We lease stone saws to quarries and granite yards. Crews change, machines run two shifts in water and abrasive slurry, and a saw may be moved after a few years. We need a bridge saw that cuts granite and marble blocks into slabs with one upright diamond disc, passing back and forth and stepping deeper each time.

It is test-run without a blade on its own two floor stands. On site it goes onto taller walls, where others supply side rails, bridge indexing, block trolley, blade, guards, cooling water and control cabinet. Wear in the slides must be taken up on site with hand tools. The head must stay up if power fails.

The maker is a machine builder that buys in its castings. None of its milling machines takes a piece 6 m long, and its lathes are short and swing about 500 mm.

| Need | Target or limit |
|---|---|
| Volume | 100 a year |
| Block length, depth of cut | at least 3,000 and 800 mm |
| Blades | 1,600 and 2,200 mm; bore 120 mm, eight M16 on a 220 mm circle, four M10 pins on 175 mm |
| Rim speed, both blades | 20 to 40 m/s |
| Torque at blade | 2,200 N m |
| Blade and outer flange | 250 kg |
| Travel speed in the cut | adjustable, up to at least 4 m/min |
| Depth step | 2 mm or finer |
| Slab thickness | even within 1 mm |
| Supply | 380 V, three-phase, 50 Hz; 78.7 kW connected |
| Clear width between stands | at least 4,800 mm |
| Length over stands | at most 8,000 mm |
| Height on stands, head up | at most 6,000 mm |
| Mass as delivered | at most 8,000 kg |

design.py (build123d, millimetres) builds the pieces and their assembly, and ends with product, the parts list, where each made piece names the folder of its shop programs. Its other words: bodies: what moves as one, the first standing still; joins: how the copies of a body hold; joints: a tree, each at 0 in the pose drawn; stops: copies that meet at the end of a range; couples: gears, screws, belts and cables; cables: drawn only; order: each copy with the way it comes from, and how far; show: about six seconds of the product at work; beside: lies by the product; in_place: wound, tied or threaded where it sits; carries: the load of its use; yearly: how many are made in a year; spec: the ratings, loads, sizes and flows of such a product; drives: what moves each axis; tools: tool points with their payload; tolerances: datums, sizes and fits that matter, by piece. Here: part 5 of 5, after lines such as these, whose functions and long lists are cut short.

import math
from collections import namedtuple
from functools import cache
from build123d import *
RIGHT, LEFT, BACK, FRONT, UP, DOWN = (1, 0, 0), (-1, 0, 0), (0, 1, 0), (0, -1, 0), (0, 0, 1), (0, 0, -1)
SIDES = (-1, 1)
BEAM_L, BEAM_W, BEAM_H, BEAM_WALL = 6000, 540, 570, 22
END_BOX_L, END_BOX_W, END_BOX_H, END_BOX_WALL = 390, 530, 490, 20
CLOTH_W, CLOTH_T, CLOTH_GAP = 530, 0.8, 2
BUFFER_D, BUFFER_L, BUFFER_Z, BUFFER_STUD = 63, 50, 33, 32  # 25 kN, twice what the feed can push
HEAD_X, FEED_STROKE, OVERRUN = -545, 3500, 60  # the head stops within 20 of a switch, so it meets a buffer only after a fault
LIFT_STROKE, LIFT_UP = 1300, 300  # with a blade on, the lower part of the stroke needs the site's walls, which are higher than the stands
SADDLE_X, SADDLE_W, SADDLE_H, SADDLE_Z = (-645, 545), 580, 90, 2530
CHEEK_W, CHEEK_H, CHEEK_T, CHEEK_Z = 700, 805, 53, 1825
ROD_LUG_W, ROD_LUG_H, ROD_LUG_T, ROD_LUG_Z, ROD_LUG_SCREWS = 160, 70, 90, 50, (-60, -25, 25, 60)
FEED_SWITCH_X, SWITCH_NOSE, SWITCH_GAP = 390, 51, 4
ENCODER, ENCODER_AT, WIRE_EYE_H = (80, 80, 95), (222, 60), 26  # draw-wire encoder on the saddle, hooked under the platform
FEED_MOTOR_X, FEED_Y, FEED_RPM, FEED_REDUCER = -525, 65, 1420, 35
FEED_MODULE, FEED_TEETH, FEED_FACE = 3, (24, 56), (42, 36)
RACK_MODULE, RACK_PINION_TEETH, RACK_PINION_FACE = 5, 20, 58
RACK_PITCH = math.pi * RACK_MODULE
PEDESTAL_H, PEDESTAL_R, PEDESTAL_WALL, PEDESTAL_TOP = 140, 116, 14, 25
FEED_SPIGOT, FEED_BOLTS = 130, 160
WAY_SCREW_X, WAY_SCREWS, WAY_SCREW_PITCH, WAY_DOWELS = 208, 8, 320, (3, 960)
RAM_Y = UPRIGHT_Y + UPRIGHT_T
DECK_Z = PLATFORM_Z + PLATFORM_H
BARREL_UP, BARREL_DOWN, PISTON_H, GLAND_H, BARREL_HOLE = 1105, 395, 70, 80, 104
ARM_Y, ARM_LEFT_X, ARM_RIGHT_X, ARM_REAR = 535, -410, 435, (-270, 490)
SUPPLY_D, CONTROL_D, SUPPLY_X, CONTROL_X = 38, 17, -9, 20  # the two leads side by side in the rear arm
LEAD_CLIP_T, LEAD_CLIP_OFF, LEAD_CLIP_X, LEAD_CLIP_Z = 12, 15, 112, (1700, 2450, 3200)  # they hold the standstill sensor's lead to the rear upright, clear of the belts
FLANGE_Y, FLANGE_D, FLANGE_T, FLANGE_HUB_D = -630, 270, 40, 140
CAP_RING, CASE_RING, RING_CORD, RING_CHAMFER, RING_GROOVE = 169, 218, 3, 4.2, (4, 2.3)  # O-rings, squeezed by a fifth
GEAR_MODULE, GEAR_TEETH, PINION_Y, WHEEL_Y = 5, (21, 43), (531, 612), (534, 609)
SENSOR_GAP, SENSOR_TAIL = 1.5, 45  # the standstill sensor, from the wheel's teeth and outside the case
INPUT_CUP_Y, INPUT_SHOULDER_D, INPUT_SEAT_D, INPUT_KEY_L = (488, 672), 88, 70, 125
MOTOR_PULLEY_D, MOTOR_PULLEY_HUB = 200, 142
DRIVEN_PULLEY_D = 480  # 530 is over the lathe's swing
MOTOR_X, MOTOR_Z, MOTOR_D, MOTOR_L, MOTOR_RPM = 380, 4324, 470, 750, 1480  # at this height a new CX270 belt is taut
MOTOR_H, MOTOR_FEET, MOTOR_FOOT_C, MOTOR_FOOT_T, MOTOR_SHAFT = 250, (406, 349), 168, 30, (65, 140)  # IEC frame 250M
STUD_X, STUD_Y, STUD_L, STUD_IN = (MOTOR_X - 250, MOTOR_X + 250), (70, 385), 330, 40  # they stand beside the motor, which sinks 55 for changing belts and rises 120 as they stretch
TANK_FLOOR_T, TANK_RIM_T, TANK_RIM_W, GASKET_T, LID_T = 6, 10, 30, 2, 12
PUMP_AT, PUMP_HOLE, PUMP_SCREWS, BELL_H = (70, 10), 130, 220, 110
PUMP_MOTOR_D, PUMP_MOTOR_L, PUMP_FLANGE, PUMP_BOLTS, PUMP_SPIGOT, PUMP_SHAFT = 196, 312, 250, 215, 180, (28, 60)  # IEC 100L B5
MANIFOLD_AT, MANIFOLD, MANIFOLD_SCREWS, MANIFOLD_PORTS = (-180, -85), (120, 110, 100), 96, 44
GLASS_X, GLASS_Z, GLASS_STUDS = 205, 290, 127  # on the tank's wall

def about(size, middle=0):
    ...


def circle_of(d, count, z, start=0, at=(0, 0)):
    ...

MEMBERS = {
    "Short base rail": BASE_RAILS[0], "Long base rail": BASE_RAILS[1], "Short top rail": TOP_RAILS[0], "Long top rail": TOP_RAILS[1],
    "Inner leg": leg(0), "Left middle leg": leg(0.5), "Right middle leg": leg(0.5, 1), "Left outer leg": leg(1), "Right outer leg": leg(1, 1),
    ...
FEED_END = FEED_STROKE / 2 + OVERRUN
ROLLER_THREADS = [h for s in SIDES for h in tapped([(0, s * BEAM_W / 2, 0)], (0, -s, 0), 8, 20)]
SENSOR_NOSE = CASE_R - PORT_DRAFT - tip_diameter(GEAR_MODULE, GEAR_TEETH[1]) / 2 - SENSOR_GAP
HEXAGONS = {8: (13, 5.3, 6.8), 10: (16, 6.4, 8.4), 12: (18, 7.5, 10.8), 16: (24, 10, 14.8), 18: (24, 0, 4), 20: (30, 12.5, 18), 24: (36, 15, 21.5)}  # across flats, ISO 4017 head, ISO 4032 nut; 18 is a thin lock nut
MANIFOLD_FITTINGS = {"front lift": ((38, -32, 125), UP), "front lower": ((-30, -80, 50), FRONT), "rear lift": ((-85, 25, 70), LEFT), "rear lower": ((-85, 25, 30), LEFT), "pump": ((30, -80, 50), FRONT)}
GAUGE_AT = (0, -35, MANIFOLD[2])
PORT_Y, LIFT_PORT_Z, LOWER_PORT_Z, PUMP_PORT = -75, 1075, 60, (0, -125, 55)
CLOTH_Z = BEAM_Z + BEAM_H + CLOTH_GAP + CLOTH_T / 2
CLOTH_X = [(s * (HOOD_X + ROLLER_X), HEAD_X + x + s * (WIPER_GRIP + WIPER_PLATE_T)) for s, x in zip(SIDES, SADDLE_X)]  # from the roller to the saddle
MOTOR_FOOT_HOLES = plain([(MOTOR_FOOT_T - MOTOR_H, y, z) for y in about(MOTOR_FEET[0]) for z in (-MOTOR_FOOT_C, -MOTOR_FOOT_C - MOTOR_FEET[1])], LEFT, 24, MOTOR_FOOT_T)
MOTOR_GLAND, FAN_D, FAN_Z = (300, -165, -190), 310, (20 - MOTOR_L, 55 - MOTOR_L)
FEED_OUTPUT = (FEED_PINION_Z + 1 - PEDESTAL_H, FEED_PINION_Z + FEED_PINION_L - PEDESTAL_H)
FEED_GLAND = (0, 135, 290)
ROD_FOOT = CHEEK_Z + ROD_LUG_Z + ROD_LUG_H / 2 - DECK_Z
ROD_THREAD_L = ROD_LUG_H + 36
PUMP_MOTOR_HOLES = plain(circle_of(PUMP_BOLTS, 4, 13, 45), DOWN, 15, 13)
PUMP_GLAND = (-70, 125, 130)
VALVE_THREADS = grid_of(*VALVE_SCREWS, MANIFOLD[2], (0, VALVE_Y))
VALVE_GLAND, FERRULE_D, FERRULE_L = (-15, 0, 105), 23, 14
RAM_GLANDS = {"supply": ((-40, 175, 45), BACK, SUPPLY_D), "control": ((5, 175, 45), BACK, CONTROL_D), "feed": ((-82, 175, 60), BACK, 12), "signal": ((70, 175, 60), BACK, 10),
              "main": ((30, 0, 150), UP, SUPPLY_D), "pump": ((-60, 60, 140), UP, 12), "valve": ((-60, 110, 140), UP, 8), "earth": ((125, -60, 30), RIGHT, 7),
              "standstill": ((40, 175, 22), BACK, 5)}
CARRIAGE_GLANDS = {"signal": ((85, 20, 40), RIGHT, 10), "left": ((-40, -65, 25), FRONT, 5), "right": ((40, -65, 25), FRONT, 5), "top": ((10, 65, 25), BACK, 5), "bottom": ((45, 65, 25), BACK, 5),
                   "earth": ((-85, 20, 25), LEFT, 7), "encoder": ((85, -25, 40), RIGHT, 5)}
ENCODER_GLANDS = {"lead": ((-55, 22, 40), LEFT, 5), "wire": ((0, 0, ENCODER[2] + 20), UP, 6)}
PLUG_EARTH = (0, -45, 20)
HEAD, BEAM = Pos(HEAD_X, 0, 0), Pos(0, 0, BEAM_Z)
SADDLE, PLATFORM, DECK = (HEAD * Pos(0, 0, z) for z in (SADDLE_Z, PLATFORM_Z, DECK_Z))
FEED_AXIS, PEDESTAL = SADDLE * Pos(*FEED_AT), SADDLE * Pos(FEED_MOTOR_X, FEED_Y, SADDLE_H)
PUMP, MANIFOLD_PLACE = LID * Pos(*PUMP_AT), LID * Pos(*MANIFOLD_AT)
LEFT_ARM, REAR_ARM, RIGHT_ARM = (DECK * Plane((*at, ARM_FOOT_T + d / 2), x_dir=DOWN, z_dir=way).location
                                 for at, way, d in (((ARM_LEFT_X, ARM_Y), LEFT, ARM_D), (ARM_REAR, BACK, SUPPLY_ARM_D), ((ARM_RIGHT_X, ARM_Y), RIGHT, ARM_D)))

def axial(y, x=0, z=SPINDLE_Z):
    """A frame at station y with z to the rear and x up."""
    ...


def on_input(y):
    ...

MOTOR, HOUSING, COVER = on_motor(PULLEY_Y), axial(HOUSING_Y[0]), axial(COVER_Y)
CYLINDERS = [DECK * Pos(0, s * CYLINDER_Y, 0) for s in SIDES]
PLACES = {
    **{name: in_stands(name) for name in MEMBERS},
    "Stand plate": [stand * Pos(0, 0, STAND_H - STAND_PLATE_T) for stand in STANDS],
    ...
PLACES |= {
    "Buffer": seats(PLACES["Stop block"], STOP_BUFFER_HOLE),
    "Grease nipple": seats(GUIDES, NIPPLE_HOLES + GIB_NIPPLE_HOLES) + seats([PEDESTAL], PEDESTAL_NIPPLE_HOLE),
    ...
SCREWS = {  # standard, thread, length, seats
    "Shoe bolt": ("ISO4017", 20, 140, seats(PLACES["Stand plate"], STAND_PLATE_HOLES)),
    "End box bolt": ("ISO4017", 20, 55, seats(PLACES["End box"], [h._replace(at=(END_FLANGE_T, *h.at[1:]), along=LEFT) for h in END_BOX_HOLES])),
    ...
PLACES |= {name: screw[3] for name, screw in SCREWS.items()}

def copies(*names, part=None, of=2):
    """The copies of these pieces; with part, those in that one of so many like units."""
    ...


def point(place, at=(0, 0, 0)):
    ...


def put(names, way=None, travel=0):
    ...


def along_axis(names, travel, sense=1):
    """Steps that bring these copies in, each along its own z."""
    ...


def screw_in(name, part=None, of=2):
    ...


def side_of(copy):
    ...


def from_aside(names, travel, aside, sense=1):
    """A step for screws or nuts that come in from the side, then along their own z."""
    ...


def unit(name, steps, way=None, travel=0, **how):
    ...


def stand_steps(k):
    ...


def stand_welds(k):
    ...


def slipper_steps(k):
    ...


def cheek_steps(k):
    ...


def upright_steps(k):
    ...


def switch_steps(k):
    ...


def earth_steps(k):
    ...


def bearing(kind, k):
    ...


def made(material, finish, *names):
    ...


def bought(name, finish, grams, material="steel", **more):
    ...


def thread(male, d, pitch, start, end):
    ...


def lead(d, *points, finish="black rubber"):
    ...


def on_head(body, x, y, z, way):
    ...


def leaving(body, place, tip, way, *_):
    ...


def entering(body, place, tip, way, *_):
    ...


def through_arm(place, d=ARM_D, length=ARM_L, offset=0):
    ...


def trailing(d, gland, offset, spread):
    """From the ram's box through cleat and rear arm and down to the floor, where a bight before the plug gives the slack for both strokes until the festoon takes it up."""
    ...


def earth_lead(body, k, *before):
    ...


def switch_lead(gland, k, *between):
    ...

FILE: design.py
def hose(fitting, end, *between, finish="black rubber"):
    return lead(18, leaving("ram", MANIFOLD_PLACE, *MANIFOLD_FITTINGS[fitting]), *(on_head("ram", *p) for p in between), entering("ram", *end, FRONT), finish=finish)


RED, GREY, STAND_GREY, DARK = "#ee2f48 paint", "#a5b2bd paint", "#7d7679 paint", "#33353a paint"
IRON, MILD = "cast iron", "mild steel S235"
RAM_BOX_PLACE = PLACES["Ram box"][0]
MAIN_MOTOR = "induction motor IEC 250M B3, high output, 75 kW, 1480 rpm, 380 V, 140 A, IP55, with thermistors and a roller bearing at the drive end"
GEARMOTOR = "gear motor, cycloid 35:1, 1.5 kW, 1420 rpm, 380 V, 3.7 A, IP55, with thermal protector"
CYLINDER = "hydraulic cylinder 70/50 x 1300, flange mounted, jacketed so that both ports lie above the flange, with counterbalance valve, 160 bar"
LINER, WAY_COVER = "slideway liner tape, bronze-filled PTFE, etched for bonding", "roll-up way cover, spring roller with coated cloth 530 x 4600 and hooked hem"
PUMP_MOTOR, PUMP_UNIT = "induction motor IEC 100L B5, 2.2 kW, 1430 rpm, 380 V, 5 A, IP55", "gear pump 6.3 cc with bell housing, coupling and strainer, 160 bar"
FEED_RATIO, SPINDLE_RATIO = FEED_TEETH[1] / FEED_TEETH[0], GEAR_TEETH[1] / GEAR_TEETH[0]
RACK_TRAVEL = RACK_PITCH * RACK_PINION_TEETH / 360  # mm a degree
FEED_RANGE, LIFT_RANGE = [s * FEED_END - HEAD_X for s in SIDES], [LIFT_UP - LIFT_STROKE, LIFT_UP]
SPINDLE_RPM = MOTOR_RPM * MOTOR_PULLEY_D / DRIVEN_PULLEY_D / SPINDLE_RATIO

product = {
    "name": "Bridge saw for stone blocks",
    "yearly": 100,
    "pieces": {
        **made(MILD, STAND_GREY, *MEMBERS, "Stand plate", "Anchor lug", "Earth boss", "Stand badge", "Stand ledge"),
        **made(IRON, GREY, "Beam", "End box"),
        **made("steel DC01", GREY, "Cover panel", "Hood plate"),
        **made("aluminium 5052-H32", "aluminium", "Rating plate"),
        **made(MILD, GREY, "Dog rail", "Feed dog", "Stop block"),
        **made(MILD, RED, "Shoe", "Hood bar", "Cross tie", "Rod lug", "Stop lug", "Saddle wiper plate", "Way wiper plate", "Switch bracket", "Lift dog", "Hose arm", "Supply arm", "Corner foot", "Arm foot"),
        **made(IRON, RED, "Saddle", "Cheek", "Fixed guide", "Gib guide", "Pedestal", "Upright", "Platform", "Spindle housing", "Seal cap", "Gear case", "Gear cover", "Driven pulley"),
        **made(IRON, DARK, "Motor pulley"),
        **made(IRON, IRON, "V slipper", "Flat slipper"),
        **made("phosphor bronze", "phosphor bronze", "Keeper", "Gib"),
        **made("steel DC01", "steel", "Keeper shim", "Guide shim"),
        **made("steel C45", "steel", "Rack", "Feed spacer", "Setting ring"),
        **made("steel C45", "nickel", "Arbor flange"),
        **made("steel C45", "zinc steel", "End plate"),
        **made("case-hardening steel 16MnCr5", "steel", "Feed shaft", "Feed wheel", "Feed pinion", "Spindle wheel", "Input shaft", "Pulley sleeve"),
        **made("alloy steel 42CrMo4", "steel", "Spindle shaft", "Way"),  # as sold, quenched and tempered to 30 HRC
        **made(MILD, "zinc steel", "Feed cap", "Shaft washer", "Pulley washer"),
        **made(MILD, DARK, "Motor plate", "Tank foot", "Tank floor", "Tank shell", "Tank back", "Tank rim", "Tank lid", "Drain boss"),
        **made("rubber NBR", "black rubber", "Tank gasket", "Saddle wiper", "Way wiper"),
        **{name: {"bought": f"{standard} M{d}x{length}"} for name, (standard, d, length, _) in SCREWS.items()},
        "Jack stud": {"bought": f"ROD M24x{STUD_L}"},
        "Jack nut": {"bought": "ISO4032 M24"}, "Rod nut": {"bought": "ISO7040 M24"}, "Gib nut": {"bought": "ISO4032 M12"}, "Glass nut": {"bought": "ISO4032 M10"},
        "Rack dowel": {"bought": "ISO2338 10x70"}, "Cheek dowel": {"bought": "ISO2338 16x70"}, "Cover dowel": {"bought": "ISO2338 8x35"}, "Case dowel": {"bought": "ISO2338 12x40"},
        "Slipper dowel": {"bought": "ISO2338 12x100"}, "Pedestal dowel": {"bought": "ISO2338 10x40"}, "Guide dowel": {"bought": "ISO2338 16x80"},
        "Way dowel": {"bought": "ISO2338 12x60"}, "Housing dowel": {"bought": "ISO2338 16x60"}, "Platform dowel": {"bought": "ISO2338 16x120"},
        "Cap ring": {"bought": f"ORING {CAP_RING}x{RING_CORD}"}, "Case ring": {"bought": f"ORING {CASE_RING}x{RING_CORD}"},
        "Input shim": bought("bearing shim ring 116 x 130 x 1, steel", "steel", 21),
        "V liner": bought(f"{LINER}, 50 x 2", "#3f6a63 plastic", 80, "PTFE"),
        "Flat liner": bought(f"{LINER}, 80 x 2", "#3f6a63 plastic", 128, "PTFE"),
        "Cover roller": bought(WAY_COVER, "black plastic", 6000, threads=[thread(False, 8, 1.25, h.at, Vector(h.at) + Vector(h.along) * h.depth) for h in ROLLER_THREADS]),
        "Lift encoder": bought("draw-wire encoder, 1500 mm, 0.1 mm, 24 V, 4 to 20 mA, IP67", GREY, 900, "aluminium"),
        "Wire eye": bought("eye bolt M6", "zinc steel", 18, threads=[thread(True, 6, 1, (0, 0, -12), (0, 0, 0))]),
        "Cleat": bought("cable clamp for leads of 38 and 17, two M8", "black plastic", 200, "PA6"),
        "Lead clip": bought("cable clip for a lead of 5, one M6", "black plastic", 4, "PA6"),
        "Standstill sensor": bought("Hall speed sensor M18x1 for gear teeth, two channels, 24 V, IP67, with lock nut", "nickel", 90, "brass", threads=[thread(True, 18, 1, (0, 0, -SENSOR_NOSE), (0, 0, 0))]),
        **{name: bought("wedge lock washer M12, 13 x 19.5 x 2", "zinc steel", 2.3) for name in ("Gear lock", "End plate lock")},
        **{name: bought("wedge lock washer M20, 21.4 x 39 x 3.4", "zinc steel", 21) for name in ("Pulley lock", "Motor lock")},
        "Arm bush": bought("push-in cable bush for tube 50 x 3", "black plastic", 8, "PA6"),
        "Supply bush": bought("push-in cable bush for tube 70 x 3", "black plastic", 12, "PA6"),
        "Earth lug": bought("bare ring terminal 25 mm2, M8", "tin", 6.6, "copper, tinned"),
        "Feed key": bought("feather key 14 x 9 x 70 to DIN 6885 A", "steel", 66),
        "Input key": bought("feather key 20 x 12 x 125 to DIN 6885 A", "steel", 227),
        "Spindle key": bought("feather key 25 x 14 x 80 to DIN 6885 A", "steel", 205),
        "Feed bearing outer": bought("sealed spherical roller bearing BS2-2210-2RS, 50 x 90 x 28", "ground steel", 280, "bearing steel 100Cr6"),
        "Feed bearing inner": bought("sealed spherical roller bearing BS2-2210-2RS, 50 x 90 x 28", "ground steel", 420, "bearing steel 100Cr6"),
        "Spindle cup": bought("taper roller bearing 32022, 110 x 170 x 38", "ground steel", 1000, "bearing steel 100Cr6"),
        "Spindle cone": bought("taper roller bearing 32022, 110 x 170 x 38", "ground steel", 2050, "bearing steel 100Cr6"),
        "Input cup": bought("taper roller bearing 33215, 75 x 130 x 41", "ground steel", 750, "bearing steel 100Cr6"),
        "Input cone": bought("taper roller bearing 33215, 75 x 130 x 41", "ground steel", 1500, "bearing steel 100Cr6"),
        "Spindle seal": bought("rotary shaft seal 140 x 170 x 15, type A, nbr", "black rubber", 190, "rubber"),
        "Input seal": bought("rotary shaft seal 85 x 110 x 12, type A, nbr", "black rubber", 85, "rubber"),
        "Belt": bought("V-belt CX270, cogged, 22 x 14, datum length 6916", "black rubber", 1950, "rubber", flexible=True),  # a matched set; drawn without cogs
        "Buffer": bought("rubber crane buffer 63 x 50, 25 kN, 200 J, stud M12 x 32", "black rubber", 270, "rubber", threads=[thread(True, 12, 1.75, (0, 0, 0), (0, 0, -BUFFER_STUD))]),
        "Grease nipple": bought("cone grease nipple M10x1 to DIN 71412", "zinc steel", 6, threads=[thread(True, 10, 1, (0, 0, -5.5), (0, 0, 0))]),
        **{name: bought("taper screw plug DIN906 M16x1.5, steel, hexagon socket 8", "zinc steel", 12, threads=[thread(True, 16, 1.5, (0, 0, 0), (0, 0, -10))])
           for name in ("Oil plug", "Trough plug", "Saddle plug")},  # drawn without its taper
        "Breather": bought("gear case breather M16x1.5, taper thread, 17 across flats", "nickel", 45, "brass", threads=[thread(True, 16, 1.5, (0, 0, 0), (0, 0, -10))]),
        "Main motor": bought(MAIN_MOTOR, "#30343c paint", 320000, IRON),
        "Main rotor": bought(MAIN_MOTOR, "steel", 130000, threads=[thread(False, 20, 2.5, (0, 0, MOTOR_SHAFT[1]), (0, 0, MOTOR_SHAFT[1] - 42))]),
        "Feed gearmotor": bought(GEARMOTOR, "#1f74c4 paint", 52000, IRON, threads=[thread(False, 10, 1.5, p, (*p[:2], 18)) for p in circle_of(FEED_BOLTS, 6, 0, 30)]),
        "Feed gearmotor shaft": bought(GEARMOTOR, "steel", 8000, threads=[thread(False, 12, 1.75, (0, 0, FEED_OUTPUT[0]), (0, 0, FEED_OUTPUT[0] + 26))]),
        "Lift barrel": bought(CYLINDER, RED, 29000),
        "Lift rod": bought(CYLINDER, "chrome", 33000, "steel, hard chromed", threads=[thread(True, 24, 3, (0, 0, ROD_FOOT - ROD_THREAD_L), (0, 0, ROD_FOOT - ROD_LUG_H + 10))]),
        "Pump": bought(PUMP_UNIT, DARK, 9000, "aluminium", threads=[thread(False, 12, 1.75, p, (*p[:2], BELL_H - 24)) for p in circle_of(PUMP_BOLTS, 4, BELL_H, 45)]),
        "Pump coupling": bought(PUMP_UNIT, "steel", 1500),
        "Pump motor": bought(PUMP_MOTOR, "#30343c paint", 15000, "aluminium"),
        "Pump rotor": bought(PUMP_MOTOR, "steel", 6000),
        "Manifold": bought("hydraulic manifold, one station of size 6, with relief valve 80 bar, flow regulator and five hose ends", DARK, 9500, threads=[
            *(thread(False, 5, 0.8, p, (*p[:2], MANIFOLD[2] - 12)) for p in VALVE_THREADS), thread(False, 13.2, 1.337, GAUGE_AT, (*GAUGE_AT[:2], MANIFOLD[2] - 14))]),
        "Lift valve": bought("solenoid valve 4/3, size 6, open centre, two coils 24 V 30 W, terminal box, 315 bar", DARK, 1900, IRON),
        "Pressure gauge": bought("pressure gauge 63, 0 to 160 bar, G1/4 below", "stainless steel", 210, "stainless steel 304", threads=[thread(True, 13.2, 1.337, (0, 0, 0), (0, 0, -12))]),
        "Level glass": bought("oil level glass 127, two M10 hollow studs", "white plastic", 180, "PA6", threads=[thread(True, 10, 1.5, (0, y, 0), (0, y, -16)) for y in about(GLASS_STUDS)]),
        "Filler": bought("filler breather M24x1.5", "chrome", 160, threads=[thread(True, 24, 1.5, (0, 0, 0), (0, 0, -LID_T))]),
        "Travel switch": bought("inductive limit switch M18x1, 24 V, normally closed, 8 mm, IP67", "black plastic", 60, "brass", threads=[thread(True, 18, 1, (0, 0, -SWITCH_NOSE), (0, 0, 16))]),
        "Switch nut": bought("sensor lock nut M18x1, 24 across flats", "nickel", 8, "brass", threads=[thread(False, 18, 1, (0, 0, 0), (0, 0, HEXAGONS[18][2]))]),
        "Ram box": bought("junction box 300 x 200 x 120 with terminals and glands, 690 V 200 A, IP66", GREY, 5500),
        "Carriage box": bought("junction box 140 x 100 x 70 with terminals and glands, 24 V, IP66", GREY, 700, "aluminium"),
        "Supply plug": bought("heavy-duty plug to the control cabinet, 690 V, 4 x 200 A and 24 x 16 A, IP67", DARK, 2500, "aluminium"),
    },
    "bodies": {
        "frame": copies("Beam"),
        "carriage": copies("Saddle", "V slipper", "Flat slipper", "Slipper screw", "Cheek", "Cheek screw", "Cheek dowel", "Fixed guide", "Fixed guide screw", "Grease nipple", "Gib guide", "Gib guide screw",
                           "Gib", "Gib screw", "Gib nut", "Rod lug", "Rod lug screw", "Lift rod", "Rod nut", "Cross tie", "Cross tie screw", "Keeper", "Keeper screw", "Switch bracket", "Bracket screw",
                           "Travel switch", "Switch nut", "Carriage box", "Carriage box screw", "Feed bearing outer", "Feed cap", "Feed cap screw", "Pedestal", "Pedestal screw", "Feed gearmotor", "Gearmotor screw",
                           "V liner", "Flat liner", "Slipper dowel", "Stop lug", "Stop lug screw", "Saddle wiper", "Saddle wiper plate", "Saddle wiper screw", "Guide shim", "Guide dowel", "Way wiper",
                           "Way wiper plate", "Way wiper screw", "Keeper shim", "Pedestal dowel", "Lift encoder", "Encoder screw", "Saddle plug")
                    + copies("Earth lug", "Earth screw", part=1, of=3),
        "rack pinion": copies("Feed shaft", "Feed bearing inner", "Feed spacer", "Feed key", "Feed wheel") + copies("Shaft washer", "Gear lock", "Feed gear screw", part=0),
        "feed output": copies("Feed gearmotor shaft", "Feed pinion") + copies("Shaft washer", "Gear lock", "Feed gear screw", part=1),
        "ram": copies("Upright", "Way", "Way screw", "Lift dog", "Lift dog screw", "Platform", "Platform bolt", "Lift barrel", "Barrel screw", "Spindle housing", "Housing bolt", "Spindle cup", "Seal cap",
                      "Seal cap screw", "Spindle seal", "Gear case", "Gear case screw", "Gear cover", "Gear cover screw", "Cover dowel", "Oil plug", "Input cup", "Input seal", "Jack stud", "Jack nut",
                      "Motor plate", "Main motor", "Motor bolt", "Belt", "Tank foot", "Tank screw", "Tank floor", "Tank shell", "Tank back", "Tank rim", "Tank gasket", "Tank lid", "Lid screw", "Level glass",
                      "Glass nut", "Filler", "Pump", "Pump screw", "Pump motor", "Pump motor bolt", "Manifold", "Manifold screw", "Lift valve", "Valve screw", "Pressure gauge", "Corner foot", "Arm foot",
                      "Arm foot screw", "Hose arm", "Arm bush", "Supply arm", "Supply bush", "Ram box", "Ram box screw", "Cap ring", "Case ring", "Case dowel", "Input shim", "Breather", "Motor lock", "Drain boss",
                      "Way dowel", "Housing dowel", "Platform dowel", "Wire eye", "Cleat", "Cleat screw", "Lead clip", "Lead clip screw", "Standstill sensor")
               + copies("Earth lug", "Earth screw", part=2, of=3),
        "pump rotor": copies("Pump rotor", "Pump coupling"),
        "spindle": copies("Spindle shaft", "Spindle cone", "Setting ring", "Spindle key", "Arbor flange", "Spindle wheel", "End plate", "End plate lock", "End plate screw"),
        "input shaft": copies("Input shaft", "Input cone", "Input key", "Pulley sleeve", "Driven pulley") + copies("Pulley washer", "Pulley lock", "Pulley screw", part=0),
        "main rotor": copies("Main rotor", "Motor pulley") + copies("Pulley washer", "Pulley lock", "Pulley screw", part=1),
    },

    "joins": [
        # MAG fillet welds
        *([a, b, "weld"] for k in (0, 1) for a, b in stand_welds(k)),
        *([a, "Outer post-1", "weld"] for a in ("Stand badge-1", "Stand ledge-1")),
        *([a, "Tank floor-1", "weld"] for a in copies("Tank foot", "Tank shell", "Tank back")),
        ["Tank back-1", "Tank shell-1", "weld"], ["Tank rim-1", "Tank shell-1", "weld"], ["Tank rim-1", "Tank back-1", "weld"],
        ["Drain boss-1", "Tank back-1", "weld"], ["Earth boss-1", "Short base rail-3", "weld"],
        ["Hose arm-1", "Corner foot-1", "weld"], ["Supply arm-1", "Corner foot-1", "weld"], ["Hose arm-2", "Arm foot-1", "weld"],
        *([bush, f"Hose arm-{k // 2 + 1}", "press"] for k, bush in enumerate(copies("Arm bush"))),
        *([bush, "Supply arm-1", "press"] for bush in copies("Supply bush")),
        *([dowel, "Spindle housing-1", "press"] for dowel in copies("Case dowel")),
        # dowels (m6 in H7) and the seals' rubber rims are drawn without their interference
        *([dowel, "Rack-1", "press"] for dowel in copies("Rack dowel")),
        *([dowel, f"Cheek-{k // 2 + 1}", "press"] for k, dowel in enumerate(copies("Cheek dowel"))),
        *([dowel, "Gear case-1", "press"] for dowel in copies("Cover dowel")),
        *([cup, "Spindle housing-1", "press"] for cup in copies("Spindle cup")),
        *([dowel, "Saddle-1", "press"] for dowel in copies("Slipper dowel")),
        *([dowel, "Pedestal-1", "press"] for dowel in copies("Pedestal dowel")),
        *([dowel, f"Cheek-{k // 2 + 1}", "press"] for k, dowel in enumerate(copies("Guide dowel"))),
        *([dowel, f"Way-{k // WAY_DOWELS[0] + 1}", "press"] for k, dowel in enumerate(copies("Way dowel"))),
        *([dowel, "Spindle housing-1", "press"] for dowel in copies("Housing dowel")),
        *([dowel, "Platform-1", "press"] for dowel in copies("Platform dowel")),
        *([hub, "Spindle shaft-1", "press"] for hub in copies("Spindle cone", "Arbor flange", "Spindle wheel")),
        *([hub, "Input shaft-1", "press"] for hub in copies("Input cone", "Pulley sleeve", "Driven pulley")),
        *([hub, "Feed shaft-1", "press"] for hub in copies("Feed bearing inner", "Feed wheel")),
        # the liners are bonded with epoxy
        *([liner, f"V slipper-{k // 2 + 1}", "glue"] for k, liner in enumerate(copies("V liner"))),
        *([liner, slipper, "glue"] for liner, slipper in zip(copies("Flat liner"), copies("Flat slipper"))),
        *([seal, "Seal cap-1", "press"] for seal in copies("Spindle seal")),
        ["Input cup-1", "Gear case-1", "press"], ["Input cup-2", "Gear cover-1", "press"], ["Input seal-1", "Gear cover-1", "press"],
    ],
    "joints": [
        {"name": "feed", "type": "slide", "on": "frame", "moves": "carriage", "at": point(SADDLE), "axis": RIGHT, "range": FEED_RANGE},
        {"name": "lift", "type": "slide", "on": "carriage", "moves": "ram", "at": point(HEAD, (0, 0, CHEEK_Z + CHEEK_H / 2)), "axis": UP, "range": LIFT_RANGE},
        {"name": "spindle", "type": "hinge", "on": "ram", "moves": "spindle", "at": point(axial(0)), "axis": BACK},
        {"name": "input shaft", "type": "hinge", "on": "ram", "moves": "input shaft", "at": point(on_input(sum(INPUT_CUP_Y) / 2)), "axis": BACK},
        {"name": "main rotor", "type": "hinge", "on": "ram", "moves": "main rotor", "at": point(MOTOR), "axis": BACK},
        {"name": "pump", "type": "hinge", "on": "ram", "moves": "pump rotor", "at": point(PUMP, (0, 0, BELL_H)), "axis": UP},
        {"name": "rack pinion", "type": "hinge", "on": "carriage", "moves": "rack pinion", "at": point(FEED_AXIS, (0, 0, SADDLE_H / 2)), "axis": UP},
        {"name": "feed output", "type": "hinge", "on": "carriage", "moves": "feed output", "at": point(PEDESTAL, (0, 0, PEDESTAL_H)), "axis": UP},
    ],
    "stops": [
        *({"joint": "feed", "at": end, "between": pair} for end, pair in zip(FEED_RANGE, zip(copies("Stop lug"), copies("Buffer")))),
        *({"joint": "lift", "at": end, "between": ["Lift barrel-1", "Lift rod-1"]} for end in LIFT_RANGE),
    ],
    "couples": [
        {"follows": "rack pinion", "drive": "feed", "ratio": -1 / RACK_TRAVEL, "between": ["Feed shaft-1", "Rack-1"]},
        {"follows": "feed output", "drive": "rack pinion", "ratio": -FEED_RATIO, "between": ["Feed pinion-1", "Feed wheel-1"]},
        {"follows": "input shaft", "drive": "spindle", "ratio": -SPINDLE_RATIO, "between": ["Input shaft-1", "Spindle wheel-1"]},
        {"follows": "main rotor", "drive": "input shaft", "between": ["Motor pulley-1", "Driven pulley-1"], "belt": "Belt-1"},
    ],
    "drives": [
        # 1.5 kW gives 10 N m, at which the inverter limits it; through 35:1 and 56:24 at 0.8 that is 13 kN at the rack. The reducer is rated for 9, and for twice that at a start.
        {"joint": "feed", "by": ["Feed gearmotor-1", "Feed gearmotor shaft-1"], "rated": 9000, "peak": 13000, "speed": round(FEED_RPM * 6 / FEED_REDUCER / FEED_RATIO * RACK_TRAVEL)},
        # two pistons of 70 at 60 bar, relief at 80 bar; the pump gives 8 litres a minute, and the counterbalance valves hold the ram; "by" names one cylinder of the two
        {"joint": "lift", "by": ["Lift barrel-1", "Lift rod-1"], "rated": 46000, "peak": 61000, "speed": 17, "brake": True},
        # 484 N m at the motor, through 480:200 and 43:21 at 0.93
        {"joint": "spindle", "by": ["Main motor-1", "Main rotor-1"], "rated": 2200, "peak": 4400, "speed": round(SPINDLE_RPM * 6)},
    ],
    "tools": [{"on": "Arbor flange-1", "at": point(axial(FLANGE_Y)), "payload_kg": 250}],  # a blade of 2,200 with its outer flange
    # Supply, all from the cabinet through the plug on the floor. The cabinet is left out: it holds the isolator, a 300 mA earth-leakage trip for all rails and each rail's protection,
    # and its stop button and safety relay drop every contactor, which stays out after a loss of supply until it is reset.
    #   380 V 3~, 140 A, breaker 160 A, soft starter with overload relay: supply lead 3 x 50 + 25 mm2 -> ram box -> main lead -> main motor; its thermistors on two cores
    #   380 V 3~, 5 A, motor breaker 6.3 A, contactor: control lead 25 x 1 mm2 -> ram box -> pump lead -> pump motor
    #   0 to 380 V 3~, 3.7 A, breaker 10 A, inverter that trips after 1 s at its torque limit: screened cores of the control lead -> ram box -> left arm and loop -> feed gearmotor; its thermal protector on two cores
    #   24 V, 1.3 A, fuse 2 A, two outputs of the controller: control lead -> ram box -> valve lead -> the lift valve's two coils; without them the counterbalance valves hold the ram
    #   24 V, 0.2 A, fuse 0.5 A, five inputs of the controller: control lead -> ram box -> right arm and loop -> carriage box -> two feed and two lift switches, and the lift encoder;
    #     the switches are normally closed, so a cut lead stops its axis, and the encoder ends each step and the whole cut at the depth that is keyed in
    #   24 V, 0.1 A, fuse 0.5 A, standstill relay: control lead -> ram box -> standstill sensor; the relay frees the locks of the site's guards only while both channels report rest;
    #     if either falls silent while the main motor runs at speed, as with a cut lead or a loose sensor, it drops the motor and keeps the locks shut until it is reset
    #   The cooling water's valve and the flow switch that releases the spindle stand at the site's main, and are wired straight to the cabinet.
    #   Earth: a core in every motor's lead, and a screw of its own on bare metal on stand, carriage and ram, since the oiled ways carry no current
    # Oil, 60 bar: pump -> manifold -> a lift hose to each cylinder's head and a lowering hose to each rod side; the return pipe ends in the tank.
    # At rest the valve's open centre joins all four ports: the pump idles, and both counterbalance valves are vented and shut.
    # The flow regulator lets the ram down at 3 mm/s, so a step of 1 mm lasts a third of a second. The two rear hoses keep above the tank's lid, clear of the feed motor at the lowest lift.
    "cables": [
        trailing(SUPPLY_D, "supply", SUPPLY_X, 0),
        trailing(CONTROL_D, "control", CONTROL_X, 40),
        earth_lead("frame", 0, leaving("frame", PLACES["Supply plug"][0], PLUG_EARTH, RIGHT), on_head("frame", -1000, 1760, 4.5, LEFT), on_head("frame", -2050, 1000, 4.5, (-0.5, -0.9, 0)), on_head("frame", -2235, 670, 14, (-0.5, -0.9, 0.1))),
        earth_lead("carriage", 1, leaving("carriage", PLACES["Carriage box"][0], *CARRIAGE_GLANDS["earth"])),
        earth_lead("ram", 2, leaving("ram", RAM_BOX_PLACE, *RAM_GLANDS["earth"])),
        lead(5, leaving("ram", RAM_BOX_PLACE, *RAM_GLANDS["standstill"]), on_head("ram", 97, 310, 3948, BACK), on_head("ram", 97, 455, 3948, BACK), on_head("ram", 97, 492, 3905, DOWN),
             *(on_head("ram", LEAD_CLIP_X - LEAD_CLIP_OFF, RAM_Y + LEAD_CLIP_T / 2, z, DOWN) for z in LEAD_CLIP_Z[::-1]), on_head("ram", 222, 545, 1330, DOWN),
             entering("ram", PLACES["Standstill sensor"][0], (0, 0, SENSOR_TAIL), UP)),
        lead(SUPPLY_D, leaving("ram", RAM_BOX_PLACE, *RAM_GLANDS["main"]), on_head("ram", 0, 40, 4480, (0.1, 0.5, 0.85)), on_head("ram", 35, 270, 4640, (0.3, 0.95, 0)), entering("ram", MOTOR, MOTOR_GLAND, FRONT)),
        lead(12, leaving("ram", RAM_BOX_PLACE, *RAM_GLANDS["pump"]), on_head("ram", -260, 0, 4480, (-0.8, 0, 0.6)), on_head("ram", -530, -60, 4610, (-0.3, -0.9, 0.1)), entering("ram", PLACES["Pump motor"][0], PUMP_GLAND, LEFT)),
        lead(8, leaving("ram", RAM_BOX_PLACE, *RAM_GLANDS["valve"]), on_head("ram", -400, 40, 4480, (-0.9, -0.1, 0.4)), on_head("ram", -690, -220, 4690, (-0.2, -1, 0)), entering("ram", PLACES["Lift valve"][0], VALVE_GLAND, UP)),
        lead(12, leaving("ram", RAM_BOX_PLACE, *RAM_GLANDS["feed"]), on_head("ram", -250, 280, 3990, (-0.7, 0.7, 0)), on_head("ram", -345, 470, 3970, BACK), *through_arm(LEFT_ARM), on_head("ram", -1035, 545, 3200, DOWN),
             on_head("carriage", -1020, 550, 2400, DOWN), on_head("carriage", -790, 530, 2110, RIGHT), on_head("carriage", -560, 420, 2450, UP), on_head("carriage", -530, 260, 2850, (0, -0.6, 0.8)),
             entering("carriage", PLACES["Feed gearmotor"][0], FEED_GLAND, DOWN)),
        lead(10, leaving("ram", RAM_BOX_PLACE, *RAM_GLANDS["signal"]), on_head("ram", 85, 320, 3995, BACK), on_head("ram", 88, 450, 3990, BACK), on_head("ram", 200, ARM_Y, 3965, RIGHT), *through_arm(RIGHT_ARM),
             on_head("ram", 1055, 545, 3200, DOWN), on_head("carriage", 1030, 550, 2400, DOWN), on_head("carriage", 800, 520, 2110, LEFT),
             on_head("carriage", 560, 420, 2450, UP), on_head("carriage", 420, 230, 2675, (-0.7, -0.7, 0)), entering("carriage", PLACES["Carriage box"][0], *CARRIAGE_GLANDS["signal"])),
        switch_lead("left", 0, (-200, -110, 2630, (-0.9, -0.3, 0)), (-365, -280, 2632, FRONT), (-365, -315, 2590, DOWN), (-370, -330, 2200, DOWN), (-388, -385, 2075, DOWN)),
        switch_lead("right", 1, (150, -120, 2630, (0.7, -0.7, 0)), (250, -235, 2630, (0.8, -0.6, 0)), (365, -280, 2632, FRONT), (365, -315, 2590, DOWN), (370, -320, 2200, DOWN), (395, -385, 2075, DOWN)),
        switch_lead("top", 2, (60, 262, 2630, RIGHT), (330, 265, 2650, RIGHT), (400, 330, 2590, (0, 0.5, -0.9)), (425, 445, 2190, DOWN)),
        switch_lead("bottom", 3, (80, 240, 2630, RIGHT), (320, 250, 2660, RIGHT), (388, 330, 2620, (0, 0.6, -0.8)), (405, 445, 2385, DOWN)),
        lead(5, leaving("carriage", PLACES["Carriage box"][0], *CARRIAGE_GLANDS["encoder"]), entering("carriage", PLACES["Lift encoder"][0], *ENCODER_GLANDS["lead"])),
        lead(1, leaving("carriage", PLACES["Lift encoder"][0], *ENCODER_GLANDS["wire"]), entering("ram", PLACES["Wire eye"][0], (0, 0, WIRE_EYE_H + 3), UP), finish="stainless steel"),
        # Each roller's cloth lies over V way, rack and flat way, and hooks over the saddle's wiper plate; it is drawn by its two edges
        *(lead(CLOTH_T, ("frame", [roller, y, CLOTH_Z], list(way)), ("carriage", [saddle, y, CLOTH_Z], list(way)), finish="black plastic") for (roller, saddle), way in zip(CLOTH_X, (RIGHT, LEFT)) for y in about(CLOTH_W)),
        hose("front lift", (CYLINDERS[0], (0, PORT_Y, LIFT_PORT_Z)), (-510, -510, 4640, (0.9, -0.4, 0)), (-330, -620, 4480, (0.5, -0.3, -0.8)), (-110, -690, 4310, RIGHT), (60, -660, 4480, UP), (10, -580, 4900, (-0.1, 0.2, 0.95))),
        hose("front lower", (CYLINDERS[0], (0, PORT_Y, LOWER_PORT_Z)), (-660, -540, 4340, (0.4, -0.2, -0.9)), (-420, -590, 4160, (0.9, 0, -0.3)), (-90, -590, 4030, (0.9, 0, -0.4)), finish="#8a7a48 plastic"),
        hose("pump", (PUMP, PUMP_PORT), (-610, -520, 4350, (0.2, 0, -1)), (-515, -510, 4240, RIGHT), (-420, -510, 4350, (0.1, 0, 1))),
        hose("rear lift", (CYLINDERS[1], (0, PORT_Y, LIFT_PORT_Z)), (-830, -230, 4470, (0, 1, 0.1)), (-620, -20, 4480, (1, 0.3, 0)), (-250, 150, 4640, (0.6, 0.2, 0.8)), (-30, 200, 4930, (0.3, 0.3, 0.9))),
        hose("rear lower", (CYLINDERS[1], (0, PORT_Y, LOWER_PORT_Z)), (-850, -220, 4410, BACK), (-680, -60, 4410, RIGHT), (-330, -20, 4370, (0.85, 0.3, -0.4)), (-190, 150, 4170, (0.5, 0.4, -0.75)), (-30, 205, 4050, (0.6, 0.4, -0.7))),
    ],
    "order": [
        *unit("right stand", [*stand_steps(0), *along_axis(copies("Stand badge"), 20), *along_axis(copies("Stand ledge"), 20)]),
        *unit("left stand", [*stand_steps(1), put("Earth boss-1", BACK, 20)], UP, 100),
        put(copies("Shoe"), UP, 100), put("Beam-1", UP, 100),
        put("End box-1", UP, 700), put("End box-2", UP, 700), *(from_aside([bolt for bolt in copies("End box bolt") if side_of(bolt) == (s, t)], 57, (0, t * 150, 0)) for s in SIDES for t in SIDES), *screw_in("Shoe bolt"),
        put(copies("Trough plug"), UP, 80), put("Rating plate-1", FRONT, 20), *screw_in("Plate screw"),
        put("Rack-1", UP, 100), *screw_in("Rack screw"), put(copies("Rack dowel"), UP, 80),
        *(step for k in (0, 1) for step in unit(f"stop {k + 1}", [put(f"Stop block-{k + 1}"), *along_axis([f"Buffer-{k + 1}"], BUFFER_STUD + 2)], UP, 90)), *screw_in("Stop screw"),
        put(copies("Cover panel"), FRONT, 20), *screw_in("Panel screw"), put("Dog rail-1", FRONT, 20), *screw_in("Rail screw"), put(copies("Feed dog"), FRONT, 20), *screw_in("Feed dog screw"),
        *unit("saddle", [
            put("Saddle-1"), *(step for k in (0, 1) for step in slipper_steps(k)), *screw_in("Slipper screw"), put(copies("Slipper dowel"), UP, 140), put(copies("Stop lug"), DOWN, 30), *screw_in("Stop lug screw"),
            *(put(f"{name}-{k + 1}", way, 20) for name in ("Saddle wiper", "Saddle wiper plate") for k, way in enumerate((LEFT, RIGHT))), *screw_in("Saddle wiper screw"),
            put(bearing("Feed", 1), UP, 80), put("Feed spacer-1", UP, 80), put(bearing("Feed", 2), UP, 30), put("Feed cap-1", UP, 20), *screw_in("Feed cap screw"),
            put("Feed shaft-1", DOWN, 260), put("Feed key-1", RIGHT, 10), put("Feed wheel-1", UP, 80), put("Shaft washer-1", UP, 10), put("Gear lock-1", UP, 10), *screw_in("Feed gear screw", 0),
            *unit("feed drive", [
                put(copies("Feed gearmotor", "Feed gearmotor shaft")), put("Feed pinion-1", DOWN, 80), put("Shaft washer-2", DOWN, 10), put("Gear lock-2", DOWN, 10), *screw_in("Feed gear screw", 1),
                put("Pedestal-1", DOWN, 160), *screw_in("Gearmotor screw")], UP, 120),
            *screw_in("Pedestal screw"), *(from_aside([dowel], 45, (0, s * 150, 0)) for s, dowel in zip(SIDES, copies("Pedestal dowel"))), put(copies("Grease nipple")[-1], UP, 10), put(copies("Saddle plug"), UP, 15),
            put(copies("Carriage box", "Lift encoder"), UP, 20), *screw_in("Carriage box screw"), *screw_in("Encoder screw"), *earth_steps(1)], UP, 150),
        *cheek_steps(0), *cheek_steps(1),
        *(step for k in (0, 1) for step in unit(f"cross tie {k + 1}", [put(f"Cross tie-{k + 1}"), put(copies("Keeper shim", part=k), UP, 20), put(copies("Keeper", part=k), UP, 20), *screw_in("Keeper screw", k)], DOWN, 120)), *screw_in("Cross tie screw"),
        *(step for k in range(len(PLACES["Travel switch"])) for step in switch_steps(k)), *screw_in("Bracket screw"),
        *upright_steps(0), *upright_steps(1),
        *unit("spindle", [
            put("Spindle housing-1"), put(bearing("Spindle", 1), FRONT, 50), put("Spindle shaft-1", BACK, 1120),
            put(bearing("Spindle", 2), BACK, 150), put("Setting ring-1", BACK, 110), put("Cap ring-1", FRONT, 120),
            *unit("seal cap", [put("Seal cap-1"), put("Spindle seal-1", FRONT, 40), put("Spindle seal-2", FRONT, 40)], FRONT, 120), *screw_in("Seal cap screw"),
            put("Spindle key-1", UP, 10), put("Arbor flange-1", FRONT, 130), put("End plate-1", FRONT, 20), put(copies("End plate lock", part=0), FRONT, 20), *screw_in("End plate screw", 0),
            *unit("gear case", [put("Gear case-1"), put("Input cup-1", BACK, 140), put("Case ring-1", FRONT, 10)], BACK, 130), *screw_in("Gear case screw"), put(copies("Case dowel"), BACK, 170),
            *unit("input shaft", [put("Input shaft-1"), put("Input cone-1", FRONT, 50)], BACK, 140),
            put("Spindle key-2", UP, 10), put("Spindle wheel-1", BACK, 300), put("End plate-2", BACK, 40), put(copies("End plate lock", part=1), BACK, 20), *screw_in("End plate screw", 1),
            put(bearing("Input", 2), BACK, 210), put("Input shim-1", BACK, 180), put("Gear cover-1", BACK, 230), *screw_in("Gear cover screw"), put(copies("Cover dowel"), BACK, 40), put("Pulley sleeve-1", BACK, 170), put("Input seal-1", BACK, 160),
            *along_axis([*copies("Oil plug")[:2], "Breather-1"], 15), *along_axis(copies("Standstill sensor"), 25),
            put("Input key-1", UP, 10), put("Driven pulley-1", BACK, 150), put("Pulley washer-1", BACK, 60), put("Pulley lock-1", BACK, 30), *screw_in("Pulley screw", 0)], DOWN, 350),
        *screw_in("Housing bolt"), put(copies("Housing dowel"), DOWN, 70), put("Platform-1", UP, 50), *screw_in("Platform bolt"), put(copies("Platform dowel"), UP, 130), put("Wire eye-1", DOWN, 15),
        *(put(copies("Lift barrel", "Lift rod", part=k), UP, 2200) for k in (0, 1)), *screw_in("Barrel screw"),
        *(from_aside([nut], 50, (0, s * 150, 0)) for s, nut in zip(SIDES, copies("Rod nut"))),
        *unit("left arms", [put("Corner foot-1"), put(["Hose arm-1", "Supply arm-1"], UP, 20)], UP, 50), *unit("right arm", [put("Arm foot-1"), put("Hose arm-2", UP, 20)], UP, 50), *screw_in("Arm foot screw"),
        *along_axis(copies("Arm bush", "Supply bush"), 20), put("Cleat-1", UP, 20), *screw_in("Cleat screw"), put("Ram box-1", UP, 20), *screw_in("Ram box screw"), *earth_steps(2),
        put(copies("Lead clip"), BACK, 20), *screw_in("Lead clip screw"),
        put(copies("Jack stud"), UP, 50), *(put(copies("Jack nut", part=k, of=3), UP, STUD_L) for k in (0, 1)), put("Motor plate-1", UP, 190), put(copies("Jack nut", part=2, of=3), UP, 160),
        *unit("main motor", [put(copies("Main motor", "Main rotor")), put("Motor pulley-1", BACK, 150), put("Pulley washer-2", BACK, 30), put("Pulley lock-2", BACK, 30), *screw_in("Pulley screw", 1)], UP, 800),
        *(from_aside([lock], 5, (math.copysign(80, hole.at[1]), 0, 0)) for lock, hole in zip(copies("Motor lock"), MOTOR_FOOT_HOLES)), *screw_in("Motor bolt"),
        *({"put": [belt], "in_place": "wound"} for belt in copies("Belt")),  # endless, and slipped over the pulleys while the motor is let down
        *unit("power unit", [
            put("Tank floor-1"), put(copies("Tank foot"), DOWN, 20), put("Tank shell-1", UP, 20), put("Tank back-1", BACK, 20), put("Drain boss-1", BACK, 20), put("Tank rim-1", UP, 20), put("Oil plug-3", BACK, 15),
            put("Level glass-1", FRONT, 20), from_aside(copies("Glass nut"), 60, (0, 0, 300)), put("Tank gasket-1", UP, 20), put("Tank lid-1", UP, 20), *screw_in("Lid screw"),
            put(copies("Pump", "Pump coupling"), UP, 400), *screw_in("Pump screw"), put(copies("Pump motor", "Pump rotor"), UP, 80), *(from_aside([bolt], 37, [2 * v for v in hole.at[:2]] + [0]) for bolt, hole in zip(copies("Pump motor bolt"), PUMP_MOTOR_HOLES)),
            put("Manifold-1", UP, 320), *screw_in("Manifold screw"), put("Lift valve-1", UP, 20), *screw_in("Valve screw"),
            put("Pressure gauge-1", UP, 20), put("Filler-1", UP, 20)], LEFT, 600), *screw_in("Tank screw"),
        *along_axis(copies("Lift dog"), 20), *screw_in("Lift dog screw"),
        put(copies("Hood bar"), UP, 40), *screw_in("Hood screw"), put(copies("Cover roller"), UP, 120), *screw_in("Roller screw"),
        put(copies("Hood plate"), UP, 110), *screw_in("Hood top screw"), put("Supply plug-1", UP, 20), *earth_steps(0),
    ],
    "show": [
        {"move": {"feed": FEED_RANGE[0] + 100, "lift": LIFT_UP - 50, "spindle": -360, "pump": 1800}, "seconds": 1},
        {"move": {"lift": -250, "spindle": -720, "pump": 3600}, "seconds": 0.6, "steady": True},
        {"move": {"feed": FEED_RANGE[1] - 100, "spindle": -1800}, "seconds": 1.6, "steady": True},
        {"move": {"lift": -850, "spindle": -2160, "pump": 5400}, "seconds": 0.6, "steady": True},
        {"move": {"feed": FEED_RANGE[0] + 100, "spindle": -3240}, "seconds": 1.6, "steady": True},
        {"move": {"feed": 0, "lift": 0, "spindle": -3600, "pump": 7200}, "seconds": 1},
    ],
    # Each of these pairs is set and screwed tight, then its dowel holes are reamed through both pieces, which stay a pair.
    "tolerances": {"together": [["Way", "Upright"], ["Cheek", "Saddle"], ["Spindle housing", "Upright"], ["Platform", "Upright"], ["Fixed guide", "Cheek"], ["Rack", "Beam"],
                                ["V slipper", "Saddle"], ["Pedestal", "Saddle"], ["Gear case", "Spindle housing"], ["Gear cover", "Gear case"]]},
    "carries": [{"on": ["Arbor flange-1"], "newtons": 2500}],
    "beside": ["Supply plug-1"],
    "spec": {"grams": 6600000, "volts": 380, "watts": 78700, "size": [BEAM_L + 2 * END_BOX_L, None, DECK_Z + BARREL_UP], "loads": [{"joint": "spindle", "newton_metres": 2200}]},
}
